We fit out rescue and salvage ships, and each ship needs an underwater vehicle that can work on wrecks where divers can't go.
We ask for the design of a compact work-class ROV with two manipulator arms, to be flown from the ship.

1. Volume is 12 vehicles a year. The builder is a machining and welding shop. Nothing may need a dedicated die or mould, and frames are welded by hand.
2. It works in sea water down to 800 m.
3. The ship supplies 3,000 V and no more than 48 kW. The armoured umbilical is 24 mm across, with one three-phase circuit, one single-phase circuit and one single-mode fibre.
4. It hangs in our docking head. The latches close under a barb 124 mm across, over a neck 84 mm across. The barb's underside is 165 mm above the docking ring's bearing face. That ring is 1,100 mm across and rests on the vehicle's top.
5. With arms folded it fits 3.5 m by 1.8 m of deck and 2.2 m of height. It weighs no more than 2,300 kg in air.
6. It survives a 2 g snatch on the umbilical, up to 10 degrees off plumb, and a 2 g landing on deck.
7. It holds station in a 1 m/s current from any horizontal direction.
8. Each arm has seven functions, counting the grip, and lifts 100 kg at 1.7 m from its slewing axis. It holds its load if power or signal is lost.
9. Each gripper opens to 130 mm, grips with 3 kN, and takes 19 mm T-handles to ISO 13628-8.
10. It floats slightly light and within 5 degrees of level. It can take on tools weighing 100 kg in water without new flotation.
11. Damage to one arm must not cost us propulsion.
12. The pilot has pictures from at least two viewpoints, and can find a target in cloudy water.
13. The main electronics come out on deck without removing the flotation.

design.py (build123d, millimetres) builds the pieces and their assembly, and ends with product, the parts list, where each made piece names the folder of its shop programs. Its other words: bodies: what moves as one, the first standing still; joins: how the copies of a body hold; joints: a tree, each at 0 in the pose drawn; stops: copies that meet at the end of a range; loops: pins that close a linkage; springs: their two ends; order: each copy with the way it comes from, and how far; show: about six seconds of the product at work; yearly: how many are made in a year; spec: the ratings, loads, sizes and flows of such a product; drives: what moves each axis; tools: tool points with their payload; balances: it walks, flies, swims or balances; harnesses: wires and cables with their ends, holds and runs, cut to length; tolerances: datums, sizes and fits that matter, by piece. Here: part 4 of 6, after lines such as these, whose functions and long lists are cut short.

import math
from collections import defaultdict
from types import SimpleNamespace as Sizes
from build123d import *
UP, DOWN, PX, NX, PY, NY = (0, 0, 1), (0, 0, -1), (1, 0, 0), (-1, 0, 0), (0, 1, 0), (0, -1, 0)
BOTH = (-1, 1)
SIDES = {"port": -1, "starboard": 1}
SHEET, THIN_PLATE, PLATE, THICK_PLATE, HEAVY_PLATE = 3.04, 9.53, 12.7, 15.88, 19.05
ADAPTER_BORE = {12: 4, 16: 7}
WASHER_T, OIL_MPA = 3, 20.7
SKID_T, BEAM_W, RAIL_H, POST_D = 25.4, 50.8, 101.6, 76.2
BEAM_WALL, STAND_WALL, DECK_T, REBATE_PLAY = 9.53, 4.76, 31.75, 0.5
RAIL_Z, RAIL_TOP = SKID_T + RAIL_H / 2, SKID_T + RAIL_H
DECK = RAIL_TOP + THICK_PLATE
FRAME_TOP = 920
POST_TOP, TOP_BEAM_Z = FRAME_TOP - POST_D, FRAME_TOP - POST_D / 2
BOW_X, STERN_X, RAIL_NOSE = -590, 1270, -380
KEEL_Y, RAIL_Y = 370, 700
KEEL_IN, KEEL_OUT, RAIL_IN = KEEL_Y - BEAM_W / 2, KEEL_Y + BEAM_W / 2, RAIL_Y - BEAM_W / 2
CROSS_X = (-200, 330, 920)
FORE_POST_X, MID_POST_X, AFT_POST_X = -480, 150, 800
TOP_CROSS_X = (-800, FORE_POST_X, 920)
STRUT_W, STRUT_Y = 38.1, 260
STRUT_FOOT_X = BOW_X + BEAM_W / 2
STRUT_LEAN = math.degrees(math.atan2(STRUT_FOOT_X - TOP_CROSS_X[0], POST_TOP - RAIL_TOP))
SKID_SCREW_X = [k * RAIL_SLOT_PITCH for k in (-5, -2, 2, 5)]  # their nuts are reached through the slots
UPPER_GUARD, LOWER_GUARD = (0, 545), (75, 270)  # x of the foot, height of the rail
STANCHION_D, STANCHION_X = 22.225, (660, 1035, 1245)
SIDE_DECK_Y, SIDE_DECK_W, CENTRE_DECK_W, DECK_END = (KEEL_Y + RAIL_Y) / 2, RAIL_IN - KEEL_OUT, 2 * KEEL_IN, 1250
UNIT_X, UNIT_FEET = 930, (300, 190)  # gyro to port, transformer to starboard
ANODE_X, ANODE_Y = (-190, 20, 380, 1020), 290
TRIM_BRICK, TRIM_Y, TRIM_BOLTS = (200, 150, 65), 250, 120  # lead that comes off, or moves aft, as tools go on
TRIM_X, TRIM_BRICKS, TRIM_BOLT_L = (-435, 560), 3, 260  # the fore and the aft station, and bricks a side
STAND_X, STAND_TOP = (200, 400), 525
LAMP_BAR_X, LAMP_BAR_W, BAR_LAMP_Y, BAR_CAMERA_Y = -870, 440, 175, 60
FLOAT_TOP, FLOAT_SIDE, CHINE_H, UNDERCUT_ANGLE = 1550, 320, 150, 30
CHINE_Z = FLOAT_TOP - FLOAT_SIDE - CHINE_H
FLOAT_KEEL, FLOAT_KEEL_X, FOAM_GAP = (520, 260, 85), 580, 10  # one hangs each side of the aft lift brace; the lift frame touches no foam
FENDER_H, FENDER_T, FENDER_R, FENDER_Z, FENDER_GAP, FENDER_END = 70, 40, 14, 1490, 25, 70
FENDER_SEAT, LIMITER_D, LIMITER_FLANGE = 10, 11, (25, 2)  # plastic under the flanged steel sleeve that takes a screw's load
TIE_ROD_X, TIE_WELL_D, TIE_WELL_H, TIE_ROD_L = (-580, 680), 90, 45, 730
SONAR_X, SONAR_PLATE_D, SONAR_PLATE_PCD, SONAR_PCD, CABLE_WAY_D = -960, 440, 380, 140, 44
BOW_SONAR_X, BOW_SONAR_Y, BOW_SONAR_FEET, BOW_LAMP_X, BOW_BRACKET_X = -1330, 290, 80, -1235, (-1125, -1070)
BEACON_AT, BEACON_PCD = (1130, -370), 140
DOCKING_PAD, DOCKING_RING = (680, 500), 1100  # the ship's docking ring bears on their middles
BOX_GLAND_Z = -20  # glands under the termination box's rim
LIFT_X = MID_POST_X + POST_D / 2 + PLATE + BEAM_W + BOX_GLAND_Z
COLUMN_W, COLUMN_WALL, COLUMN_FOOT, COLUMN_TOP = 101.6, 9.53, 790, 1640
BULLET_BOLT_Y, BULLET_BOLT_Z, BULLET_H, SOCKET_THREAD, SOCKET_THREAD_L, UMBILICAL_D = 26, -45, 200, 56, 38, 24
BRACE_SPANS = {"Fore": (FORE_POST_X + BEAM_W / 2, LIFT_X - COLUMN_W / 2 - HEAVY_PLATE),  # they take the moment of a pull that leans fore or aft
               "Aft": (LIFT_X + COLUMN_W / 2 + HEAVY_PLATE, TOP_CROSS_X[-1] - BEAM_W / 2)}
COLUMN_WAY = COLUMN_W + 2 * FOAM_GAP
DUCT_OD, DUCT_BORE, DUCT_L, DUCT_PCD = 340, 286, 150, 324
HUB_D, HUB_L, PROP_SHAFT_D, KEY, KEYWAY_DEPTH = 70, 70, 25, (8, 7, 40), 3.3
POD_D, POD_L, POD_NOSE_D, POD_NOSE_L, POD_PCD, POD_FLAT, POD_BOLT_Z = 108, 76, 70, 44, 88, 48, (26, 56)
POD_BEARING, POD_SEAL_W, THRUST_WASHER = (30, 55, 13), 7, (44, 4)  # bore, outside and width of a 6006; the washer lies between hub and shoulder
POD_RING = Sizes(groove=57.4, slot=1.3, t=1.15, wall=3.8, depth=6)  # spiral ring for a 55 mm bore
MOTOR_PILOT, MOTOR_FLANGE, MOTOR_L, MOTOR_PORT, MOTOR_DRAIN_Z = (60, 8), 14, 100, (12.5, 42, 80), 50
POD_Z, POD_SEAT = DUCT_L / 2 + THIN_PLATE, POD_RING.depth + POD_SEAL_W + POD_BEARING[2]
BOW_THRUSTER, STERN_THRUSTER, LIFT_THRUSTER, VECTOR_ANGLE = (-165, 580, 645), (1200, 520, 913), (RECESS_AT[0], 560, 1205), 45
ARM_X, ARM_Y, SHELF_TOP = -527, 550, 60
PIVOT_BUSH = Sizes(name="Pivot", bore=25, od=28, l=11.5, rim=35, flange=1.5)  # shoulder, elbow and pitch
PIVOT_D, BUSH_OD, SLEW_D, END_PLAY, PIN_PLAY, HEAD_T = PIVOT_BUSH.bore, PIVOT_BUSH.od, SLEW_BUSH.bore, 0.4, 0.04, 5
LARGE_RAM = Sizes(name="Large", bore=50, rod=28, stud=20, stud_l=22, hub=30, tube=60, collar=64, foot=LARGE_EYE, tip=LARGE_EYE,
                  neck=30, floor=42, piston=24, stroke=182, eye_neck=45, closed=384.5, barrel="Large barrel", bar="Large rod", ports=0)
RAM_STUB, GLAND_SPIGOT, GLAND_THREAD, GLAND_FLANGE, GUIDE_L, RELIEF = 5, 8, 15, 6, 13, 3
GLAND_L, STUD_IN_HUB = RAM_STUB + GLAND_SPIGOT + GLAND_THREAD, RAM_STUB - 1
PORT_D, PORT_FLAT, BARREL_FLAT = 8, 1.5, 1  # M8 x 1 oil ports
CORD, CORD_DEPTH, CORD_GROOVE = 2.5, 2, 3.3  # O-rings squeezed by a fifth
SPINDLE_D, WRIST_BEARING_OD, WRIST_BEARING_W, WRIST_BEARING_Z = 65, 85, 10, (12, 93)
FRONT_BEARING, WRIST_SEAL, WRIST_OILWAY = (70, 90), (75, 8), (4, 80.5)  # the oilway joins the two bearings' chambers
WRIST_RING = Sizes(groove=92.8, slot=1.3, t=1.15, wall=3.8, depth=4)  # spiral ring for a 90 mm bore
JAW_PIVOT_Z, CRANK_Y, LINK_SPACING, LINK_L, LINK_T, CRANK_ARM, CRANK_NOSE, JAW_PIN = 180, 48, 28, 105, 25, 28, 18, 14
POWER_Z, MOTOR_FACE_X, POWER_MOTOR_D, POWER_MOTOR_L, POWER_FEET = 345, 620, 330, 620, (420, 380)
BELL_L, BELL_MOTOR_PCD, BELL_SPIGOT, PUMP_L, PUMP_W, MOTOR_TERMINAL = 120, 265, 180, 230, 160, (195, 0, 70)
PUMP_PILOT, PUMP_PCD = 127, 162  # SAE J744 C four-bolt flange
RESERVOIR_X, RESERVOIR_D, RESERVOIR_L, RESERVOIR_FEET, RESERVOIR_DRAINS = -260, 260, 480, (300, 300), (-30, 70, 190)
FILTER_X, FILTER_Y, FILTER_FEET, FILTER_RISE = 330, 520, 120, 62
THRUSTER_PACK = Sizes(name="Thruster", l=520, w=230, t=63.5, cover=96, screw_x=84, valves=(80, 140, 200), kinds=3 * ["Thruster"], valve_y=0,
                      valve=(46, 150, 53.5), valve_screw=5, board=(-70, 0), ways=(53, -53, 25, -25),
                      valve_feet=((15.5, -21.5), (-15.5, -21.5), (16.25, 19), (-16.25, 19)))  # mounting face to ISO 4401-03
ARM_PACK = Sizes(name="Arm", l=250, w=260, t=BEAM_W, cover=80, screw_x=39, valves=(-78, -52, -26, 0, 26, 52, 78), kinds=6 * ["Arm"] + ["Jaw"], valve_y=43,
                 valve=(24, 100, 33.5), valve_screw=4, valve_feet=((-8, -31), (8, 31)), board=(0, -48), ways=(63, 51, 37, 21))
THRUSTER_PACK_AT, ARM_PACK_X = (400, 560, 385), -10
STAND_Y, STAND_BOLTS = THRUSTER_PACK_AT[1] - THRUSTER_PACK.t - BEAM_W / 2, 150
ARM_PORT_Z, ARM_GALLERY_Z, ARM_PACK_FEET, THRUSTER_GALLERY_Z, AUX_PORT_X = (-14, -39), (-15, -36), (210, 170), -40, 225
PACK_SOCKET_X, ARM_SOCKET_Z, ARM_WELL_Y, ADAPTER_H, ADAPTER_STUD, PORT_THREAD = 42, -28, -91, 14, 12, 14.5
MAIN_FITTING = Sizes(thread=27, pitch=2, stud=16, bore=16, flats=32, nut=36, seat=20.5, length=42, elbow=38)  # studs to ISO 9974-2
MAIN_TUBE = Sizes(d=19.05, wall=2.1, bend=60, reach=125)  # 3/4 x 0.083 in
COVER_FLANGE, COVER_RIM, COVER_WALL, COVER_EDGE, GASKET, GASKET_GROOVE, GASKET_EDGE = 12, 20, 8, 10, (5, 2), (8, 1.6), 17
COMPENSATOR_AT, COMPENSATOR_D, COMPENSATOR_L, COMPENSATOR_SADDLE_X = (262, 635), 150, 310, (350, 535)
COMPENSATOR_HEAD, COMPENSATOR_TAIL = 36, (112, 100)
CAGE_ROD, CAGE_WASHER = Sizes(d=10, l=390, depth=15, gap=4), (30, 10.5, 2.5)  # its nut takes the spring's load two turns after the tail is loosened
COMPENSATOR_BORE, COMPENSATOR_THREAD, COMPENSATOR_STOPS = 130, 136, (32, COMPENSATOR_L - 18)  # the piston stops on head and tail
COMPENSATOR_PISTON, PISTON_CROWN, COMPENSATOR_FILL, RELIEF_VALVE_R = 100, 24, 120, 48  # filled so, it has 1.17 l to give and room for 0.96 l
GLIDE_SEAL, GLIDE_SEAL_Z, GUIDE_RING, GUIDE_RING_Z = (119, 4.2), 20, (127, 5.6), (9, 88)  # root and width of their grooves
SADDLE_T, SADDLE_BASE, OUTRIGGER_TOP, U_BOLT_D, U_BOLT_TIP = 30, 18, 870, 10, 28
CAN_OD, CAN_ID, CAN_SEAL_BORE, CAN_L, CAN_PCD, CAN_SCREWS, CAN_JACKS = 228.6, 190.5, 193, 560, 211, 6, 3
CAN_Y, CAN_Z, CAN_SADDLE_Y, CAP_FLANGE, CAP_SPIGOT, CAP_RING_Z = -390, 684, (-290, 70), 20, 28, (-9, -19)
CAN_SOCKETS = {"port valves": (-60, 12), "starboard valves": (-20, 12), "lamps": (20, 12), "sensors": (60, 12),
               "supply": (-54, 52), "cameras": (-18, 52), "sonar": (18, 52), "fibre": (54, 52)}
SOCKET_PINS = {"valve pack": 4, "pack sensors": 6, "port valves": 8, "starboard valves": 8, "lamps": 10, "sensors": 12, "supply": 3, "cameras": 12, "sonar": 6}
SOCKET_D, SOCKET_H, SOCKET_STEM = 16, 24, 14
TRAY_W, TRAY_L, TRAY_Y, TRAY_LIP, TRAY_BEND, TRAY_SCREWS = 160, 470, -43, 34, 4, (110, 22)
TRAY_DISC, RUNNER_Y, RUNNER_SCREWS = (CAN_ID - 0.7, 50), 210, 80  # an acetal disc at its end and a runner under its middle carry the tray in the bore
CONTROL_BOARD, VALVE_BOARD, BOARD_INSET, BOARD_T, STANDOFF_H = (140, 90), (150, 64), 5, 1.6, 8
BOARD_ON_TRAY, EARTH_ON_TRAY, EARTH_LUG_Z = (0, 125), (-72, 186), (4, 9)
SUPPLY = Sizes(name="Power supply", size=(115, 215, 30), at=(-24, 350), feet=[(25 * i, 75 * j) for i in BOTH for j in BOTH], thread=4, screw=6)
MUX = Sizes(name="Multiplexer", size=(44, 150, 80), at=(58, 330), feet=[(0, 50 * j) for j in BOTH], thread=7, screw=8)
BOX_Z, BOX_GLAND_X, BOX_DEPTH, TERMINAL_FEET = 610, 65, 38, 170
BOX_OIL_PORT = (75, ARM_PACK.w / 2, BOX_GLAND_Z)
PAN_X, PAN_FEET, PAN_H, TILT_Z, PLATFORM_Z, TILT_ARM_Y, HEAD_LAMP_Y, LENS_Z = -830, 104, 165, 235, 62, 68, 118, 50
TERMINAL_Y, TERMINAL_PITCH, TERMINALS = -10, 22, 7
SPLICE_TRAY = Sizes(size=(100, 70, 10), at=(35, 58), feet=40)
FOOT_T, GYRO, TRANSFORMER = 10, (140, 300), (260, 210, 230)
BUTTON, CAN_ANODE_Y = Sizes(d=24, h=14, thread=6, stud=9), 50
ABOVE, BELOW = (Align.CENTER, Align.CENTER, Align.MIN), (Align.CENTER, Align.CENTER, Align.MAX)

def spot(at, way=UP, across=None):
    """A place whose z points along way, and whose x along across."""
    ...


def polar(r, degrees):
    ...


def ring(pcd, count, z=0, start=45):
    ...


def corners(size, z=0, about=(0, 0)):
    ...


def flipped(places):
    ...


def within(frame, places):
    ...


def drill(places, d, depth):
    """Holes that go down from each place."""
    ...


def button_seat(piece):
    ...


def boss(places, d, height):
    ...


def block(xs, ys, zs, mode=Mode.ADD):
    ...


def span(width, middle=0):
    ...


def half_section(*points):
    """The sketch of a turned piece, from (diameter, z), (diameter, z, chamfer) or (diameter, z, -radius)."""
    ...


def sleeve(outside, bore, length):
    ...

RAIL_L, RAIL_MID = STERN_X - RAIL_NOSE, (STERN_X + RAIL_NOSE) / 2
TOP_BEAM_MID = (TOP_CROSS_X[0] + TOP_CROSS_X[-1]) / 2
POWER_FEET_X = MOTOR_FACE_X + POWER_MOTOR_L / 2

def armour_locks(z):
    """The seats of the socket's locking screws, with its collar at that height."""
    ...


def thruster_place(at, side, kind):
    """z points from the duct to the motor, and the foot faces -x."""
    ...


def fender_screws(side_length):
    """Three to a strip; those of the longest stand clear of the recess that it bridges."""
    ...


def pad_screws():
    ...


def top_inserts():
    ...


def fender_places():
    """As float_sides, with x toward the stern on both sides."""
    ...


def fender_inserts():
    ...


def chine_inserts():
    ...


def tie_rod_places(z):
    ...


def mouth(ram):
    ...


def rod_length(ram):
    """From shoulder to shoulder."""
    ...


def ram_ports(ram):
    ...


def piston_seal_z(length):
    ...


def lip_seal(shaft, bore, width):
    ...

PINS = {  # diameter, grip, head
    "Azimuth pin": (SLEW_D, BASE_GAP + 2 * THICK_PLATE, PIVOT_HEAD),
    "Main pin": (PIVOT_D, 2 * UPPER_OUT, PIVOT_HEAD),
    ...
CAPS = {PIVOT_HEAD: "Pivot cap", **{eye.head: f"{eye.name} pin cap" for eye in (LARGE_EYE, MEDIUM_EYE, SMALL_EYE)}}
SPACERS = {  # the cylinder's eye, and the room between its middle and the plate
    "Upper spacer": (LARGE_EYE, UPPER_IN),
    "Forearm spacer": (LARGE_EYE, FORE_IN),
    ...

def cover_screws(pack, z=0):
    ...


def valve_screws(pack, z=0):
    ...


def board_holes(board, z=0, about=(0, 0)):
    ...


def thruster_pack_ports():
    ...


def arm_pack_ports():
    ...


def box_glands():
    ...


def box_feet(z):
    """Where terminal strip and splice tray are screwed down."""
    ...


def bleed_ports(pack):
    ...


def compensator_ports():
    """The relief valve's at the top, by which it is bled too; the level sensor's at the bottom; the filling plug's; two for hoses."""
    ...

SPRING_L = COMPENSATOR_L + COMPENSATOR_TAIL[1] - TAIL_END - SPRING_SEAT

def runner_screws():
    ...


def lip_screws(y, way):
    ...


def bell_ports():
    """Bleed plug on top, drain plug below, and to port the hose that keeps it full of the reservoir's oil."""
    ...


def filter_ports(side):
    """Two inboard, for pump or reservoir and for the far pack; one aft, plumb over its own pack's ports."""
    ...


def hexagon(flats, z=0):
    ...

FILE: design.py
def make_earth_stud():  # a shoulder, and a nut over each of its two lugs, drawn as one
    with BuildPart() as stud:
        boss([Pos(0, 0, -10)], 4, 26)
        for z in (0, *(lug + 1 for lug in EARTH_LUG_Z)):
            extrude(hexagon(7, z), 4)
    return stud.part


def make_bleed_plug():
    with BuildPart() as plug:
        revolve(half_section((0, -8), (PORT_D, -8, 0.5), (PORT_D, 0), (12, 0), (12, 3, 0.5), (0, 3)), Axis.Z)
        extrude(hexagon(4, 3), -4, mode=Mode.SUBTRACT)
    return plug.part


def make_port_plug():
    with BuildPart() as plug:
        revolve(half_section((0, -12), (12, -12, 0.8), (12, 0), (17, 0), (17, 4, 0.5), (0, 4)), Axis.Z)
        extrude(hexagon(6, 4), -6, mode=Mode.SUBTRACT)
    return plug.part


def make_relief_valve():
    with BuildPart() as body:
        revolve(half_section((0, -ADAPTER_STUD), (12, -ADAPTER_STUD, 0.8), (12, 0), (16, 0), (16, 22, 1.5), (6, 22), (6, 18), (0, 18)), Axis.Z)
        extrude(hexagon(19), 8)
    return body.part


def make_adapter(thread, height=ADAPTER_H):  # stud end to ISO 9974, heavy series
    with BuildPart() as adapter:
        revolve(half_section((0, -ADAPTER_STUD), (thread, -ADAPTER_STUD, 0.8), (thread, height, 2), (0, height)), Axis.Z)
        extrude(hexagon(thread + 6), height - 8)
        drill([Pos(0, 0, height)], ADAPTER_BORE[thread], height + ADAPTER_STUD)
    return adapter.part


def main_stud():
    size = MAIN_FITTING
    revolve(half_section((0, -size.stud), (size.thread, -size.stud, 1), (size.thread, size.seat), (0, size.seat)), Axis.Z)
    extrude(hexagon(size.flats), 12)


def make_tube_coupling():  # stud, cutting ring and nut drawn as one
    size = MAIN_FITTING
    with BuildPart() as coupling:
        main_stud()
        extrude(hexagon(size.nut, size.length), -24)
        drill([Pos(0, 0, size.length)], MAIN_TUBE.d, size.length - size.seat)
        drill([Pos(0, 0, size.length)], size.bore, size.length + size.stud)
    return coupling.part


def elbow_mouth():
    return spot((MAIN_FITTING.elbow, 0, MAIN_FITTING.elbow), PX)


def make_hose_elbow():  # its 16 mm passage is left out
    size = MAIN_FITTING
    with BuildPart() as elbow:
        main_stud()
        block(span(size.flats), span(size.flats), (size.seat, size.elbow + size.flats / 2))
        boss(flipped([elbow_mouth()]), 30, size.elbow)
    return elbow.part


def make_bulkhead_socket(contacts):
    with BuildPart() as socket:
        extrude(hexagon(22), 10)
        Cylinder(9, SOCKET_H, align=ABOVE)
        Cylinder(SOCKET_D / 2, SOCKET_STEM, align=BELOW)
        drill(ring(11 * (contacts > 1), contacts, SOCKET_H), 1.5, 8)
    return socket.part


def make_penetrator(thread):
    with BuildPart() as body:
        extrude(hexagon(thread + 4), 10)
        Cylinder(thread / 2 + 1, SOCKET_H, align=ABOVE)
        Cylinder(thread / 2, SOCKET_STEM, align=BELOW)
        drill([Pos(0, 0, SOCKET_H)], thread - 8, SOCKET_H + SOCKET_STEM)
    return body.part


def make_thrust_washer():
    return sleeve(THRUST_WASHER[0], PROP_SHAFT_D, THRUST_WASHER[1])


def bore_ring(clip):  # its two turns are drawn as one
    with BuildPart() as band:
        add(sleeve(clip.groove, clip.groove - 2 * clip.wall, clip.t))
        block(span(2 * clip.t), (0, clip.groove), (0, clip.t), Mode.SUBTRACT)  # between its two ends
    return band.part


def make_pod_retaining_ring():
    return bore_ring(POD_RING)


def make_wrist_retaining_ring():
    return bore_ring(WRIST_RING)


def make_thruster_bearing_inner():
    return sleeve(38.2, POD_BEARING[0], POD_BEARING[2])


def make_thruster_bearing_outer():
    return sleeve(POD_BEARING[1], 38.4, POD_BEARING[2])


def make_thruster_seal():
    return lip_seal(*POD_BEARING[:2], POD_SEAL_W)


def make_wrist_bearing_inner():
    return sleeve(72, SPINDLE_D, WRIST_BEARING_W)


def make_wrist_bearing_outer():
    return sleeve(WRIST_BEARING_OD, 72.2, WRIST_BEARING_W)


def make_front_bearing_inner():
    return sleeve(77, FRONT_BEARING[0], WRIST_BEARING_W)


def make_front_bearing_outer():
    return sleeve(FRONT_BEARING[1], 77.2, WRIST_BEARING_W)


def make_swivel_seal():  # a PTFE ring and the O-ring that presses it, drawn as one
    with BuildPart() as seal:
        revolve(half_section((SPINDLE_D - 0.4, -1.5, 0.4), (SPINDLE_D + 8.4, -1.5, 1), (SPINDLE_D + 8.4, 1.5, 1), (SPINDLE_D - 0.4, 1.5, 0.4)), Axis.Z)
    return seal.part


def make_wrist_seal():
    return lip_seal(WRIST_SEAL[0], FRONT_BEARING[1], WRIST_SEAL[1])


# ======== Where each copy goes, on which body, and in what order
PLACES, BODIES, WHERE = defaultdict(list), defaultdict(list, frame=[]), {}
JOINS, JOINTS, STOPS, LOOPS, DRIVES, SPRINGS, TOOLS = [], [], [], [], [], [], []
LEVERS = {}  # the two pins of each arm cylinder, seen along its hinge
SITES = {}  # units that hoses and cables run to


def point(place, at=(0, 0, 0)):
    return [round(v, 9) for v in (place * Pos(*at)).position]


def heading(place, way=UP):
    return [round(v, 12) for v in (place * Pos(*way)).position - place.position]


class Stage:
    """A sub-assembly, built piece by piece. Places are given in its frame; a piece comes in against its own axis named by way."""

    def __init__(self, name, frame=Location(), body="frame"):
        self.name, self.frame, self.body, self.steps = name, frame, body, []

    def copy(self, piece, place, body=None):
        PLACES[piece].append(self.frame * place)
        name = f"{piece}-{len(PLACES[piece])}"
        BODIES[body or self.body].append(name)
        WHERE[name] = PLACES[piece][-1]
        return name

    def put(self, piece, place=Location(), way=UP, travel=60, body=None, path=None, turn=None, **joins):
        name = self.copy(piece, place, body)
        move = {"path": path} if path else {"from": heading(WHERE[name], way), "travel": travel}
        self.steps.append({"put": [name], **move, **({"turn": turn} if turn else {})})
        JOINS.extend([name, other, kind] for kind, others in joins.items() for other in ([others] if isinstance(others, str) else others))
        return name

    def put_all(self, piece, places, travel=40, body=None, **more):
        return [self.put(piece, place, travel=travel, body=body, **more) for place in places]

    def unit(self, parts, place=Location(), way=UP, travel=60):
        """The fixed and moving parts of a bought unit, as {piece: body}."""
        names = [self.copy(piece, place, body) for piece, body in parts.items()]
        self.steps.append({"put": names, "from": heading(WHERE[names[0]], way), "travel": travel})
        return names

    def screws(self, d, length, places, body=None, path=None):
        return self.put_all(f"Cap screw M{d}x{length}", places, length + 5, body, path=path)

    def nuts(self, d, places, body=None):
        return self.put_all(f"Lock nut M{d}", places, 30, body)

    def anode(self, host):
        self.put("Button anode", self.frame.inverse() * WHERE[host] * button_seat(host.rpartition("-")[0]), travel=25)

    def take(self, other, way=UP, travel=60, path=None):
        move = {"path": path} if path else {"from": heading(self.frame, way), "travel": travel}
        self.steps += [{"group": other.name, "steps": other.steps}, {"put": [f"@{other.name}"], **move}]


def joint(name, kind, on, moves, place, way=UP, limits=None, **more):
    JOINTS.append({"name": name, "type": kind, "on": on, "moves": moves, "at": point(place), "axis": heading(place, way), **more})
    if limits:
        JOINTS[-1]["range"] = [round(v, 2) for v in limits]


def drive(name, by, rated, peak, speed, brake=False):
    DRIVES.append({"joint": name, "by": list(by), "rated": round(rated), "peak": round(peak), "speed": speed, "brake": brake})


def weld_frame(rov):  # TIG welded in a jig
    stern = rov.put("Stern beam", spot((STERN_X - BEAM_W / 2, 0, RAIL_Z), UP, PY))
    keel = {s: rov.put("Keel beam", Pos((BOW_X + STERN_X - BEAM_W) / 2, s * KEEL_Y, RAIL_Z), travel=120, weld=stern) for s in BOTH}
    cross = [rov.put("Cross beam", spot((x, 0, RAIL_Z), UP, PY), travel=120, weld=keel.values()) for x in (STRUT_FOOT_X, *CROSS_X)]
    rov.put("Centre deck", Pos(0, 0, DECK), weld=[*cross, stern, *keel.values()])
    rail, post, top = {}, {}, {}
    for side, s in SIDES.items():
        beams = [rov.put("Side beam", spot((x, s * (KEEL_OUT + RAIL_IN) / 2, RAIL_Z), UP, PY), travel=130, weld=keel[s]) for x in CROSS_X]
        rail[s] = rov.put("Side rail", spot((RAIL_MID, s * RAIL_Y, RAIL_Z), UP, (-s, 0, 0)), NY, weld=[*beams, stern])
        rov.put(f"{side.title()} shelf", Pos(ARM_X, s * ARM_Y, SHELF_TOP - HEAVY_PLATE), travel=120, weld=[keel[s], rail[s], beams[0]])
        deck = SITES["deck", s] = rov.put("Side deck", Pos(0, s * SIDE_DECK_Y, DECK), weld=[*beams, stern, keel[s], rail[s]])
        stands = [rov.put("Pack stand", spot((x, s * STAND_Y, (STAND_TOP + DECK) / 2), (0, -s, 0), UP), PX, weld=deck) for x in STAND_X]
        rov.put("Filter shelf", Pos(FILTER_X, s * FILTER_Y, STAND_TOP), weld=stands)
        for x in (FORE_POST_X, MID_POST_X, AFT_POST_X):
            post[x, s] = rov.put("Post", spot((x, s * KEEL_Y, (POST_TOP + RAIL_TOP) / 2), PX, UP), PX, weld=keel[s])
        top[s] = rov.put("Top beam", Pos(TOP_BEAM_MID, s * KEEL_Y, TOP_BEAM_Z), weld=[p for key, p in post.items() if key[1] == s])
    under, level = rail, RAIL_TOP
    for tier, guard in (("Lower", LOWER_GUARD), ("Upper", UPPER_GUARD)):
        stanchions = [rov.put(f"{tier} stanchion", spot((x, s * RAIL_Y, level), PX, UP), PX, weld=under[s]) for x in STANCHION_X for s in BOTH]
        under, level = dict.fromkeys(BOTH, rov.put(f"{tier} guard rail", weld=[*stanchions, *rail.values()])), guard[1]
    across, along = polar(1, STRUT_LEAN)[::-1]
    struts = [rov.put("Bow strut", spot(((STRUT_FOOT_X + TOP_CROSS_X[0]) / 2, s * STRUT_Y, (POST_TOP + RAIL_TOP) / 2), (along, 0, across), (-across, 0, along)),
                      PX, weld=cross[0]) for s in BOTH]
    top_cross = [rov.put("Top cross beam", spot((x, 0, TOP_BEAM_Z), UP, PY), travel=90, weld=[*top.values(), *(struts if x == TOP_CROSS_X[0] else [])])
                 for x in TOP_CROSS_X]
    column = Stage("lift column")
    tube = column.put("Lift column", spot((LIFT_X, 0, (COLUMN_TOP + COLUMN_FOOT) / 2), PX, UP))
    webs = [column.put("Lift web", spot((LIFT_X + way * COLUMN_W / 2, 0, FRAME_TOP), (way, 0, 0), (0, way, 0)), weld=tube) for way in BOTH]
    JOINS.extend([web, beam, "weld"] for web in webs for beam in top.values())
    rov.take(column, UP, 150)
    for (kind, ends), web, beam in zip(BRACE_SPANS.items(), webs, top_cross[1:]):
        rov.put(f"{kind} lift brace", Pos(sum(ends) / 2, 0, FRAME_TOP - COLUMN_W / 2), travel=120, weld=[web, beam])
    rov.put("Lamp bar", Pos(LAMP_BAR_X, 0, POST_TOP - THIN_PLATE), NX, 120, weld=top_cross[0])
    for panel, x, z, way_out in (("Box panel", MID_POST_X, BOX_Z, [[10, 0, 55], [0, 1200, 0]]), ("Can panel", AFT_POST_X, CAN_Z, [[150, 0, 0], [0, 0, 1200]])):
        rov.put(panel, spot((x + POST_D / 2, 0, z), PX), path=way_out, weld=[post[x, s] for s in BOTH])
    for s in BOTH:
        for piece, at, host in (("Bow thruster bracket", BOW_THRUSTER, post[FORE_POST_X, s]), ("Stern thruster bracket", STERN_THRUSTER, top[s])):
            rov.put(piece, spot((0, 0, at[2] - POD_FLAT - HEAVY_PLATE * (s > 0)), (0, 0, s)), PY, weld=host)
        SITES["pylon", s] = rov.put("Thruster pylon", spot((LIFT_THRUSTER[0] + POD_FLAT + HEAVY_PLATE * (s < 0), 0, 0), (s, 0, 0), (0, s, 0)), PY, 100, weld=top[s])
        for x in COMPENSATOR_SADDLE_X:
            rov.put("Outrigger", spot((x, s * KEEL_OUT, OUTRIGGER_TOP - PLATE), UP, (0, s, 0)), PX, weld=top[s])
    SITES["frame"] = Sizes(post=post, top=top, top_cross=top_cross, struts=struts, keel=keel)


def screw_plastic(stage, thickness, length, seats):
    stage.put_all(f"Limiter {thickness}", seats, 50)
    stage.screws(8, length, [seat * Pos(0, 0, thickness + LIMITER_FLANGE[1]) for seat in seats])


def fit_trim(rov):
    height, way_out = TRIM_BRICKS * TRIM_BRICK[2], [[0, 0, 305], [120, 0, 0], [0, 0, 1200]]
    for s in BOTH:
        stack = Pos(TRIM_X[0], s * TRIM_Y, DECK)
        bolts = [stack * Pos(x, 0) for x in span(TRIM_BOLTS)]
        rov.put_all("Trim weight", [stack * Pos(0, 0, z) for z in range(0, height, TRIM_BRICK[2])], path=way_out)
        rov.put_all("Large washer", within(Pos(0, 0, height), bolts), path=way_out)
        rov.screws(16, TRIM_BOLT_L, within(Pos(0, 0, height + WASHER_T), bolts), path=way_out)
        rov.nuts(16, flipped(within(Pos(0, 0, -DECK_T), bolts)))


def fit_skids_and_anodes(rov):
    for s in BOTH:
        skid = Pos(RAIL_MID, s * RAIL_Y, SKID_T / 2)
        rov.put("Skid", skid, DOWN)
        seats = [skid * Pos(x, 0, SKID_T / 2) for x in SKID_SCREW_X]
        screw_plastic(rov, FENDER_SEAT, 35, flipped(seats))
        rov.put_all("Lock nut M8", within(Pos(0, 0, BEAM_WALL), seats), path=[[0, 0, 40], [0, 80 * s, 0]])
    anodes = [Pos(x, s * ANODE_Y, DECK) for x in ANODE_X for s in BOTH]
    rov.put_all("Anode", anodes)
    rov.screws(8, 25, within(Pos(0, 0, FOOT_T), anodes))


def fit_thruster(rov, side, kind, at):
    name = f"{side} {kind} thruster"
    stage, spin = Stage(name, thruster_place(at, SIDES[side], kind)), f"{side} {kind} propeller"
    nose, face = POD_Z - POD_NOSE_L, POD_Z + POD_L
    pod = stage.put("Thruster pod", Pos(0, 0, POD_Z))
    stage.put("Thruster spider", Pos(0, 0, DUCT_L / 2), DOWN)
    stage.put(f"O-ring {MOTOR_PILOT[0] - 0.5:g}", Pos(0, 0, face - CORD_GROOVE / 2))
    ports_inboard = Rot(0, 0, 180 * ((SIDES[side] > 0) != (kind == "lift")))
    motor, shaft = stage.unit({"Thruster motor": "frame", "Thruster shaft": spin}, Pos(0, 0, face) * ports_inboard, travel=240)
    stage.screws(8, 100, ring(POD_PCD, 4, face + MOTOR_FLANGE))
    # One sleeve presses both rings of the bearing home; the seal follows over a thimble that covers thread and keyway.
    outer, inner = stage.unit({"Thruster bearing outer": "frame", "Thruster bearing inner": spin}, Pos(0, 0, nose + POD_SEAT - POD_BEARING[2]), DOWN, 140)
    JOINS.extend([[outer, pod, "press"], [inner, shaft, "press"]])
    stage.put("Thruster seal", Pos(0, 0, nose + POD_RING.depth), DOWN, 140, press=pod)
    stage.put("Pod retaining ring", spot((0, 0, nose + POD_RING.depth), DOWN), UP, 120, snap=pod)
    stage.put("Thrust washer", Pos(0, 0, HUB_L / 2), DOWN, 110, spin)
    stage.put("Propeller key", ports_inboard * spot((PROP_SHAFT_D / 2 - 4, 0, 0), PX, UP), body=spin)
    stage.put("Propeller", ports_inboard, DOWN, 110, spin)
    stage.put("Large washer", spot((0, 0, -HUB_L / 2), DOWN), body=spin)
    stage.nuts(16, [spot((0, 0, -HUB_L / 2 - WASHER_T), DOWN)], spin)
    stage.put("Duct", way=DOWN, travel=160)
    stage.screws(6, 25, ring(DUCT_PCD, 4, POD_Z))
    rov.take(stage, heading(stage.frame, PX), 40)
    rov.screws(10, 35, [stage.frame * spot((-POD_FLAT - HEAVY_PLATE, 0, POD_Z + z), NX) for z in POD_BOLT_Z])
    joint(name, "hinge", "frame", spin, stage.frame)
    drive(name, (motor, shaft), 53, 58, 9000)  # 19 cc at 207 bar, 1500 rpm: four take 114 of the pump's 124 l/min
    SITES[side, kind] = motor


def fit_power_unit(rov):
    stage = Stage("power unit", spot((MOTOR_FACE_X, 0, POWER_Z), PX))
    motor, rotor = stage.unit({"Pump motor": "frame", "Pump rotor": "pump drive"})
    coupling = stage.put("Coupling", way=DOWN, body="pump drive", press=rotor)
    stage.put(f"O-ring {BELL_SPIGOT - 0.5:g}", Pos(0, 0, -CORD_GROOVE / 2), DOWN, 110)
    stage.put("Bell housing", way=DOWN, travel=110)
    stage.put_all("Port plug", bell_ports()[:2])
    SITES["bell"] = stage.put("Adapter M12", bell_ports()[2])
    stage.put(f"O-ring {PUMP_PILOT - 0.5:g}", Pos(0, 0, CORD_GROOVE / 2 - BELL_L), DOWN)
    stage.screws(12, 40, flipped(ring(BELL_MOTOR_PCD, 4, -18)))
    shaft = stage.unit({"Pump": "frame", "Pump shaft": "pump drive"}, Pos(0, 0, -BELL_L), DOWN)[1]
    JOINS.append([shaft, coupling, "press"])
    stage.screws(12, 35, flipped(ring(PUMP_PCD, 4, -BELL_L - 18)))
    rov.take(stage, path=[[0, 0, 1.5], [-2200, 0, 0]])
    rov.screws(12, 35, corners(POWER_FEET, DECK + 20, (POWER_FEET_X, 0)))
    joint("pump", "hinge", "frame", "pump drive", stage.frame)
    drive("pump", (motor, rotor), 245, 500, 10500)  # 45 kW at 1750 rpm


def fit_deck_units(rov):
    for piece, at, feet in (("Reservoir", (RESERVOIR_X, 0), RESERVOIR_FEET), ("Gyro", (UNIT_X, -SIDE_DECK_Y), UNIT_FEET),
                            ("Transformer", (UNIT_X, SIDE_DECK_Y), UNIT_FEET)):
        rov.put(piece, Pos(*at, DECK), path=[[0, 0, 430], [0, at[1], 0]] if at[1] else None)
        rov.screws(10, 25, corners(feet, DECK + FOOT_T, at))
    for (side, s), piece in zip(SIDES.items(), ("Pressure filter", "Return filter")):
        place = Pos(FILTER_X, s * FILTER_Y, STAND_TOP + PLATE)
        SITES["filter", s] = rov.put(piece, place)
        rov.screws(8, 20, [place * Pos(0, y, FOOT_T) for y in span(FILTER_FEET)], path=[[0, 0, 150], [0, 600 * s, 0]])
        couplings = rov.put("Tube coupling", place * filter_ports(s)[2]), SITES[side, "Thruster"].coupling
        rov.put("Main tube", Pos(0, s * FILTER_Y, 0), path=[[30, 0, 0], [0, 0, 200], [0, 600 * s, 0]], crimp=couplings)  # their nuts swage a cutting ring onto it


def fit_board(stage, piece, size, place):
    stage.put_all("Standoff", within(place, board_holes(size)))
    board = stage.put(piece, place * Pos(0, 0, STANDOFF_H))
    return board, stage.screws(3, 6, within(place, board_holes(size, STANDOFF_H + BOARD_T)))[-1]


def close_cover(stage, pack, shape, screw_path=None, **way_in):
    stage.put(f"{shape} gasket", Pos(0, 0, -(GASKET_GROOVE[1] + GASKET[1]) / 2))
    stage.put(f"{shape} cover", travel=70, **way_in)
    stage.screws(6, 25, cover_screws(pack, COVER_FLANGE), path=screw_path)
    stage.put_all("Bleed plug", bleed_ports(pack), 20)


def bulkhead(use):
    return f"Bulkhead socket {SOCKET_PINS[use]}" if use in SOCKET_PINS else "Optical bulkhead"


def valve_pack(side, pack, frame, ports, shape):
    stage = Stage(f"{side} {pack.name.lower()} valve pack", frame)
    site = SITES[side, pack.name] = Sizes(frame=frame, manifold=stage.put(f"{pack.name} manifold"), socket=stage.put(bulkhead("valve pack"), ports.socket))
    if pack is THRUSTER_PACK:
        site.isolator, site.transducer = stage.put("Isolation valve", ports.isolator), stage.put("Pressure transducer", ports.transducer)
        site.sensors = stage.put(bulkhead("pack sensors"), ports.sensors)
        stage.put("Port plug", ports.feed)
    site.valves = [stage.put(f"{kind} valve", Pos(x, pack.valve_y), travel=40) for kind, x in zip(pack.kinds, pack.valves)]
    stage.screws(pack.valve_screw, round(pack.valve[2] + 6.5), [Pos(x, pack.valve_y) * screw for x in pack.valves for screw in valve_screws(pack, pack.valve[2])])
    site.board, site.last = fit_board(stage, "Valve board", VALVE_BOARD, Pos(*pack.board))
    close_cover(stage, pack, shape)
    return stage


def fit_valve_packs(rov, side):
    s, (x, y, z), ports = SIDES[side], THRUSTER_PACK_AT, thruster_pack_ports()
    stage = valve_pack(side, THRUSTER_PACK, spot((x, s * y, z), (0, s, 0)), ports, "Long")
    site = SITES[side, "Thruster"]
    site.work = [stage.put_all("Adapter M16", pair) for pair in ports.work]
    lower, upper = ports.supply[::s]
    site.elbow, site.coupling = stage.put("Hose elbow", spot(lower.position, PX, DOWN)), stage.put("Tube coupling", upper)
    site.onward = [stage.put(piece, place, travel=40) for piece, place in zip(("Long adapter", "Check valve"), ports.onward)]  # its nut stands clear of the stand
    site.oil = stage.put_all("Adapter M12", ports.oil[::s])  # the upper one first
    rov.take(stage, path=[[0, 15 * s, 0], [560, 0, 0], [0, -15 * s, 0], [0, 0, 310], [0, 500 * s, 0]])
    rov.screws(10, 25, [spot((stand, s * (STAND_Y + BEAM_W / 2 - STAND_WALL), high), (0, -s, 0)) for stand in STAND_X for high in span(STAND_BOLTS, z)],
               path=[[0, -231 * s, 0], [40, 0, 0], [0, 0, 1200]])
    ports = arm_pack_ports()
    stage = valve_pack(side, ARM_PACK, spot((ARM_PACK_X, s * SIDE_DECK_Y, DECK + ARM_PACK.t), UP, PY), ports, "Square")
    site = SITES[side, "Arm"]
    stage.put_all("Port plug", [*ports.ends[s], ports.oil[s]])
    site.supply, site.oil = stage.put_all("Adapter M12", ports.ends[-s]), stage.put("Adapter M12", ports.oil[-s])
    rov.take(stage, NX, 800)
    rov.screws(8, 45, flipped(corners(ARM_PACK_FEET[::-1], DECK - DECK_T, (ARM_PACK_X, s * SIDE_DECK_Y))))


def fit_termination_box(rov):
    stage = Stage("termination box", spot((LIFT_X - BOX_GLAND_Z, 0, BOX_Z), PX))
    stage.steps = rov.steps
    past_brace = [[140, 0, 0], [0, 190, 0], [0, 0, 1200]]
    stage.put("Termination box", path=past_brace)
    stage.screws(8, 25, flipped(corners(ARM_PACK_FEET, -ARM_PACK.t - PLATE)))
    glands = {name: stage.put(f"Penetrator M{thread}", place, travel=20) for name, (thread, place) in box_glands().items()}
    stage.put("Terminal strip", Pos(0, TERMINAL_Y, -BOX_DEPTH), path=past_brace)
    stage.put("Splice tray", Pos(*SPLICE_TRAY.at, -BOX_DEPTH), path=past_brace)
    stage.screws(5, 12, box_feet(6 - BOX_DEPTH), path=past_brace)
    SITES["box"] = Sizes(frame=stage.frame, glands=glands, oil=stage.put("Adapter M12", spot(BOX_OIL_PORT, PY), travel=20))
    return stage


def strap_down(rov, stage, kind, saddles, strap_path=None):
    rov.put_all(f"{kind} saddle", saddles, 120)
    rov.take(stage, heading(saddles[0]), 100)
    rov.put_all(f"{kind} strap", saddles, 180, path=strap_path)
    d = CAN_OD if kind == "Can" else COMPENSATOR_D
    rov.nuts(U_BOLT_D, [place * spot((x, 0, -PLATE), DOWN) for place in saddles for x in span(d + U_BOLT_D)])


def fit_compensator(rov, side):
    name, y = f"{side} compensator", SIDES[side] * COMPENSATOR_AT[1]
    stage = Stage(name, spot((COMPENSATOR_AT[0], y, OUTRIGGER_TOP + SADDLE_BASE + COMPENSATOR_D / 2), PX))
    stage.put("Compensator shell")
    plunger = Stage(f"{name} piston", stage.frame * Pos(0, 0, COMPENSATOR_FILL), f"{name} piston")
    cup = plunger.put("Compensator piston")
    plunger.put("Glide seal", Pos(0, 0, GLIDE_SEAL_Z), DOWN)
    for z, way in zip(GUIDE_RING_Z, (DOWN, UP)):
        plunger.put("Guide ring", Pos(0, 0, z), way, 20, snap=cup)
    # Piston, spring and tail are drawn together in a press and caged by the rod's nut, so that the tail's thread starts and lets go unloaded.
    tail_end = COMPENSATOR_L + COMPENSATOR_TAIL[1]
    cage = Pos(0, 0, tail_end + CAGE_ROD.gap - COMPENSATOR_STOPS[0])
    plunger.put("Cage rod", Pos(0, 0, PISTON_CROWN - CAGE_ROD.depth + CAGE_ROD.l), travel=100)
    spring = plunger.put("Compensator spring", Pos(0, 0, PISTON_CROWN), travel=CAGE_ROD.l)
    rear = plunger.put("Compensator tail", Pos(0, 0, COMPENSATOR_L - COMPENSATOR_FILL), travel=240, body="frame")
    plunger.put("Cage washer", cage)
    plunger.nuts(CAGE_ROD.d, [cage * Pos(0, 0, CAGE_WASHER[2])])
    stage.take(plunger, UP, 240)
    head = Stage(f"{name} head", stage.frame * Rot(180, 0, 0))
    front, (relief, gauge, filler, *outlets) = head.put("Compensator head"), compensator_ports()
    head.put("Relief valve", relief)
    SITES[side, "level"] = head.put("Level sensor", gauge)
    head.anode(front)
    head.put("Port plug", filler)
    SITES[side, "compensator"] = head.put_all("Adapter M12", outlets[::SIDES[side]])  # the outer one first
    head.put(f"O-ring {COMPENSATOR_BORE - 4.5:g}", Pos(0, 0, -26), DOWN)
    stage.take(head, DOWN, 40)
    strap_down(rov, stage, "Compensator", [spot((x, y, OUTRIGGER_TOP), UP, PY) for x in COMPENSATOR_SADDLE_X])
    travel = (COMPENSATOR_STOPS[0] - COMPENSATOR_FILL, COMPENSATOR_STOPS[1] - COMPENSATOR_FILL - COMPENSATOR_PISTON)
    joint(name, "slide", "frame", plunger.body, plunger.frame, limits=travel, holds_by="load")
    STOPS.extend({"joint": name, "at": at, "between": [cup, stop]} for at, stop in zip(travel, (front, rear)))
    SPRINGS.append({"copy": spring, "from": ["frame", point(WHERE[spring], (0, 0, SPRING_L))], "to": [plunger.body, point(WHERE[spring])]})


def fit_can(rov):
    panel = AFT_POST_X + POST_D / 2 + PLATE
    stage = Stage("electronics can", spot((panel + SADDLE_BASE + CAN_OD / 2, CAN_Y, CAN_Z), NY))
    floor = spot((0, TRAY_Y, -CAP_SPIGOT), PY)
    tray = Stage("tray", stage.frame * floor)
    tray.put("Tray")
    tray.put("Tray disc", spot((0, TRAY_L + THICK_PLATE, -TRAY_Y), NY), DOWN)
    tray.put("Tray runner", spot((0, RUNNER_Y, -TRAY_Y), NY), NY)
    tray.screws(6, 16, lip_screws(TRAY_L - SHEET, NY), path=[heading(tray.frame, (0, -25, 0)), heading(tray.frame, (0, 0, 150))])
    tray.screws(6, 16, runner_screws())
    tray.put("Earth stud", Pos(*EARTH_ON_TRAY, SHEET))
    tray.nuts(4, flipped([Pos(*EARTH_ON_TRAY)]))
    fit_board(tray, "Control board", CONTROL_BOARD, Pos(*BOARD_ON_TRAY, SHEET))
    for unit in (SUPPLY, MUX):
        tray.put(unit.name, Pos(*unit.at, SHEET))
        tray.screws(4, unit.screw, flipped([Pos(*unit.at) * Pos(*foot) for foot in unit.feet]))
    stage.put("Can tube", Pos(0, 0, -CAN_L))
    for piece, end in (("Connector cap", Location()), ("Blind cap", spot((0, 0, -CAN_L), DOWN))):
        cap = Stage(piece.lower(), stage.frame * end)
        lid = cap.put(piece)
        for z in CAP_RING_Z:
            cap.put(f"O-ring {CAN_SEAL_BORE - 4.5:g}", Pos(0, 0, z), DOWN)
        if piece == "Connector cap":
            sockets = [cap.put(bulkhead(name), Pos(*at, CAP_FLANGE), travel=40) for name, at in CAN_SOCKETS.items()]
            cap.anode(lid)
            cap.take(tray, DOWN, 40)
            last = cap.screws(6, 16, within(floor, lip_screws(SHEET, PY)))
            SITES["can"] = Sizes(tray=tray.frame, sockets=dict(zip(CAN_SOCKETS, sockets)), last=last[-1])
        else:
            cap.put("Bleed plug", Pos(0, 0, CAP_FLANGE))
            cap.put("Anode", Pos(0, CAN_ANODE_Y, CAP_FLANGE))
            cap.screws(8, 25, [Pos(0, CAN_ANODE_Y, CAP_FLANGE + FOOT_T)])
        stage.take(cap, heading(end), CAN_L)
        stage.screws(6, 30, within(end, ring(CAN_PCD, CAN_SCREWS, CAP_FLANGE, 0)))
    strap_down(rov, stage, "Can", [spot((panel, y, CAN_Z), PX, UP) for y in CAN_SADDLE_Y], [[300, 0, 0], [0, 0, 1200]])


def fit_optic(stage, piece, place):
    name = stage.put(piece, place)
    stage.screws(8, 20, [place * spot((0, 0, -THIN_PLATE), DOWN)])
    return name


def fit_cameras(rov):
    base = Pos(PAN_X, 0, DECK)
    axis = base * Pos(0, 0, TILT_Z)
    parts = rov.unit({"Pan base": "frame", "Pan head": "camera pan"}, base)
    parts.append(rov.copy("Tilt yoke", axis, "camera tilt"))
    rov.screws(8, 25, within(base, corners((PAN_FEET, PAN_FEET), FOOT_T)))
    head = Stage("camera head", axis * Pos(0, 0, PLATFORM_Z), "camera tilt")
    head.put("Camera plate")
    SITES["head"] = [fit_optic(head, "Lamp" if y else "Camera", Pos(0, y, THIN_PLATE)) for y in (-HEAD_LAMP_Y, 0, HEAD_LAMP_Y)]
    rov.take(head, UP, 40)
    rov.screws(8, 20, [head.frame * Pos(0, s * TILT_ARM_Y, THIN_PLATE) for s in BOTH], head.body)
    joint("camera pan", "hinge", "frame", "camera pan", base * Pos(0, 0, PAN_H - 10), UP, (-150, 150))
    joint("camera tilt", "hinge", "camera pan", "camera tilt", axis, PY, (-90, 90))
    drive("camera pan", parts[:2], 30, 45, 20, True)
    drive("camera tilt", parts[1:], 30, 45, 20, True)
    SITES["bar"] = {(piece, s): fit_optic(rov, piece, spot((LAMP_BAR_X, s * y, POST_TOP - THIN_PLATE), DOWN))
                    for piece, y in (("Lamp", BAR_LAMP_Y), ("Camera", BAR_CAMERA_Y)) for s in BOTH}

def fit_float(rov):
    stage = Stage("float")
    chine = stage.put("Float chine")
    crown = stage.put("Float crown", glue=stage.put("Float waist", glue=chine))
    for piece in ("Float fore belly", "Float aft belly"):
        belly_block = stage.put(piece, way=DOWN, glue=chine)
    stage.put_all("Float keel", [Pos(FLOAT_KEEL_X, y, FRAME_TOP) for y in span(COLUMN_WAY + FLOAT_KEEL[1])], way=DOWN, glue=belly_block)
    stage.put_all("Float insert", top_inserts() + fender_inserts(), glue=crown)
    stage.put_all("Float insert", chine_inserts(), glue=chine)
    for kind, (length, place) in zip(("Shoulder", "Side", "Quarter", "Stern", "Quarter", "Side", "Shoulder", "Bow"), fender_places()):
        stage.put(f"{kind} fender", place * Pos(0, 0, FENDER_T / 2))
        screw_plastic(stage, FENDER_SEAT, 25, within(place, fender_screws(length)))
    rov.take(stage, UP, 750)
    well = FLOAT_TOP - TIE_WELL_H
    rov.put_all("Float washer", tie_rod_places(well), 60)
    rov.put_all("Tie rod", tie_rod_places(FLOAT_TOP - 8), TIE_ROD_L + 20)
    rov.nuts(16, tie_rod_places(well + THIN_PLATE))
    rov.put_all("Large washer", flipped(tie_rod_places(POST_TOP)))
    rov.nuts(16, flipped(tie_rod_places(POST_TOP - WASHER_T)))
    rov.put_all("Docking pad", [Pos(x, 0, FLOAT_TOP) for x in span(DOCKING_RING, LIFT_X)])
    screw_plastic(rov, FENDER_SEAT, 25, pad_screws())
    plate, beacon = Pos(SONAR_X, 0, FLOAT_TOP), Pos(*BEACON_AT, FLOAT_TOP)
    rov.put("Sonar plate", plate)
    screw_plastic(rov, HEAVY_PLATE, 35, within(plate, ring(SONAR_PLATE_PCD, 4)))
    rov.put("Scanning sonar", plate * Pos(0, 0, HEAVY_PLATE))
    rov.screws(6, 25, within(plate, ring(SONAR_PCD, 3, HEAVY_PLATE + FOOT_T)))
    rov.put("Beacon", beacon)
    rov.screws(8, 25, within(beacon, ring(BEACON_PCD, 2, FOOT_T)))
    bow = Stage("bow sonar", Pos(0, BOW_SONAR_Y, CHINE_Z - THIN_PLATE))
    bow.put("Bow bracket")
    SITES["bow lamp"] = fit_optic(bow, "Lamp", spot((BOW_LAMP_X, 0, 0), DOWN))
    bow.put("Bow sonar", Pos(BOW_SONAR_X, 0, THIN_PLATE))
    bow.screws(8, 20, [spot((BOW_SONAR_X, y, 0), DOWN) for y in span(BOW_SONAR_FEET)])
    rov.take(bow, NX, 300)
    rov.screws(8, 25, within(Pos(0, 0, -THIN_PLATE), chine_inserts()))
    top = Pos(LIFT_X, 0, COLUMN_TOP)
    rov.put("Lift bullet", top, travel=100)
    rov.screws(16, 130, [top * spot((COLUMN_W / 2, s * BULLET_BOLT_Y, BULLET_BOLT_Z), PX) for s in BOTH])
    rov.nuts(16, [top * spot((-COLUMN_W / 2, s * BULLET_BOLT_Y, BULLET_BOLT_Z), NX) for s in BOTH])
    rov.put("Armour socket", top * Pos(0, 0, BULLET_H), travel=80)
    rov.screws(8, 20, within(top, armour_locks(BULLET_H)))


def cylinder(name, ram, anchor, lever, on, moves, pin_way, tails):
    """A cylinder between two pins, on the bodies named. Its pins run along pin_way; tails turns its ports' fittings from the rod's direction."""
    line = lever.position - anchor.position
    stage, out = Stage(f"{name} cylinder", spot(anchor.position, tuple(line.normalized()), tuple(Vector(pin_way).cross(line))), f"{name} barrel"), f"{name} rod"
    shoulder, end, cord = line.length - ram.eye_neck - rod_length(ram), mouth(ram), f"O-ring {ram.bore - 4.5:g}"
    nut = stage.put(f"{ram.name} gland", Pos(0, 0, end))
    stage.put(f"{ram.name} rod seal", spot((0, 0, end - 4), DOWN), press=nut)
    guide = stage.put(f"{ram.name} rod guide", Pos(0, 0, end - GLAND_L + RAM_STUB), DOWN, press=nut)
    stage.put(f"{ram.name} wiper", Pos(0, 0, end + GLAND_FLANGE - 4), press=nut)
    stage.put(cord, Pos(0, 0, end - GLAND_THREAD - GLAND_SPIGOT / 2), DOWN)
    bar = stage.put(ram.bar, Pos(0, 0, shoulder), UP, ram.closed, out)
    stage.put(f"{ram.name} stud seal", Pos(0, 0, shoulder - RELIEF / 2), DOWN, body=out)
    plunger = stage.put(f"{ram.name} piston", Pos(0, 0, shoulder - ram.piston), DOWN, body=out)
    stage.put(cord, Pos(0, 0, shoulder - ram.piston + piston_seal_z(ram.piston)), DOWN, body=out)
    tube = stage.put(ram.barrel, way=DOWN, travel=end)
    eye = stage.put("Large rod eye", Pos(0, 0, line.length), body=out) if ram is LARGE_RAM else bar
    stage.put(f"{ram.foot.name} eye bush", spot((0, -ram.foot.w / 2, 0), PY), press=tube)
    stage.put(f"{ram.tip.name} eye bush", spot((0, -ram.tip.w / 2, line.length), PY), body=out, press=eye)
    SITES[name] = stage.put_all("Banjo", [port * Rot(0, 0, turn) for port, turn in zip(ram_ports(ram), tails)])
    joint(f"{name} anchor", "hinge", on, stage.body, stage.frame, PY)
    joint(f"{name} stroke", "slide", stage.body, out, stage.frame * Pos(0, 0, end), limits=(ram.closed - line.length, ram.closed + ram.stroke - line.length))
    STOPS.extend({"joint": f"{name} stroke", "at": at, "between": [plunger, stop]} for at, stop in zip(JOINTS[-1]["range"], (tube, guide)))
    LOOPS.append({"between": [out, moves], "at": point(lever), "axis": list(pin_way)})
    stage.by = (tube, plunger)
    return stage


def fit_pin(stage, piece, middle, body):
    grip, head = PINS[piece][1:]
    stage.put(piece, middle * Pos(0, 0, grip / 2), travel=grip + 10, body=body)
    stage.put(CAPS[head], middle * spot((0, 0, -grip / 2), DOWN), travel=15, body=body)
    stage.put("Pin screw", middle * spot((0, 0, -grip / 2 - HEAD_T), DOWN), travel=20, body=body)


def fit_spacers(stage, pieces, middle, body, path):
    for piece, s in zip(pieces, BOTH):
        stage.put(piece, middle * spot((0, 0, s * (SPACERS[piece][0].w / 2 + END_PLAY)), (0, 0, s)), body=body, path=path)


def fit_bushes(stage, hosts, middle, half, size=PIVOT_BUSH):
    for host, s in zip(hosts, BOTH):
        stage.put(f"{size.name} bush", middle * spot((0, 0, s * half), (0, 0, s)), travel=size.l + 8, press=host)


def fit_jaw_pins(stage, piece, width, middles, body):
    for middle in middles:
        shank = stage.put(piece, middle * Pos(0, 0, width / 2), travel=width + 10, body=body)
        stage.put("Retaining ring", middle * Pos(0, 0, -width / 2 - END_PLAY), DOWN, 10, body, snap=shank)


def bushed_link(piece, body, pivot, swing):
    stage = Stage(body, pivot, body)
    link = stage.put(piece, swing)
    stage.put_all("Jaw bush", [swing * Pos(x, 0, -LINK_T / 2) for x in (0, LINK_L)], press=link)
    return stage
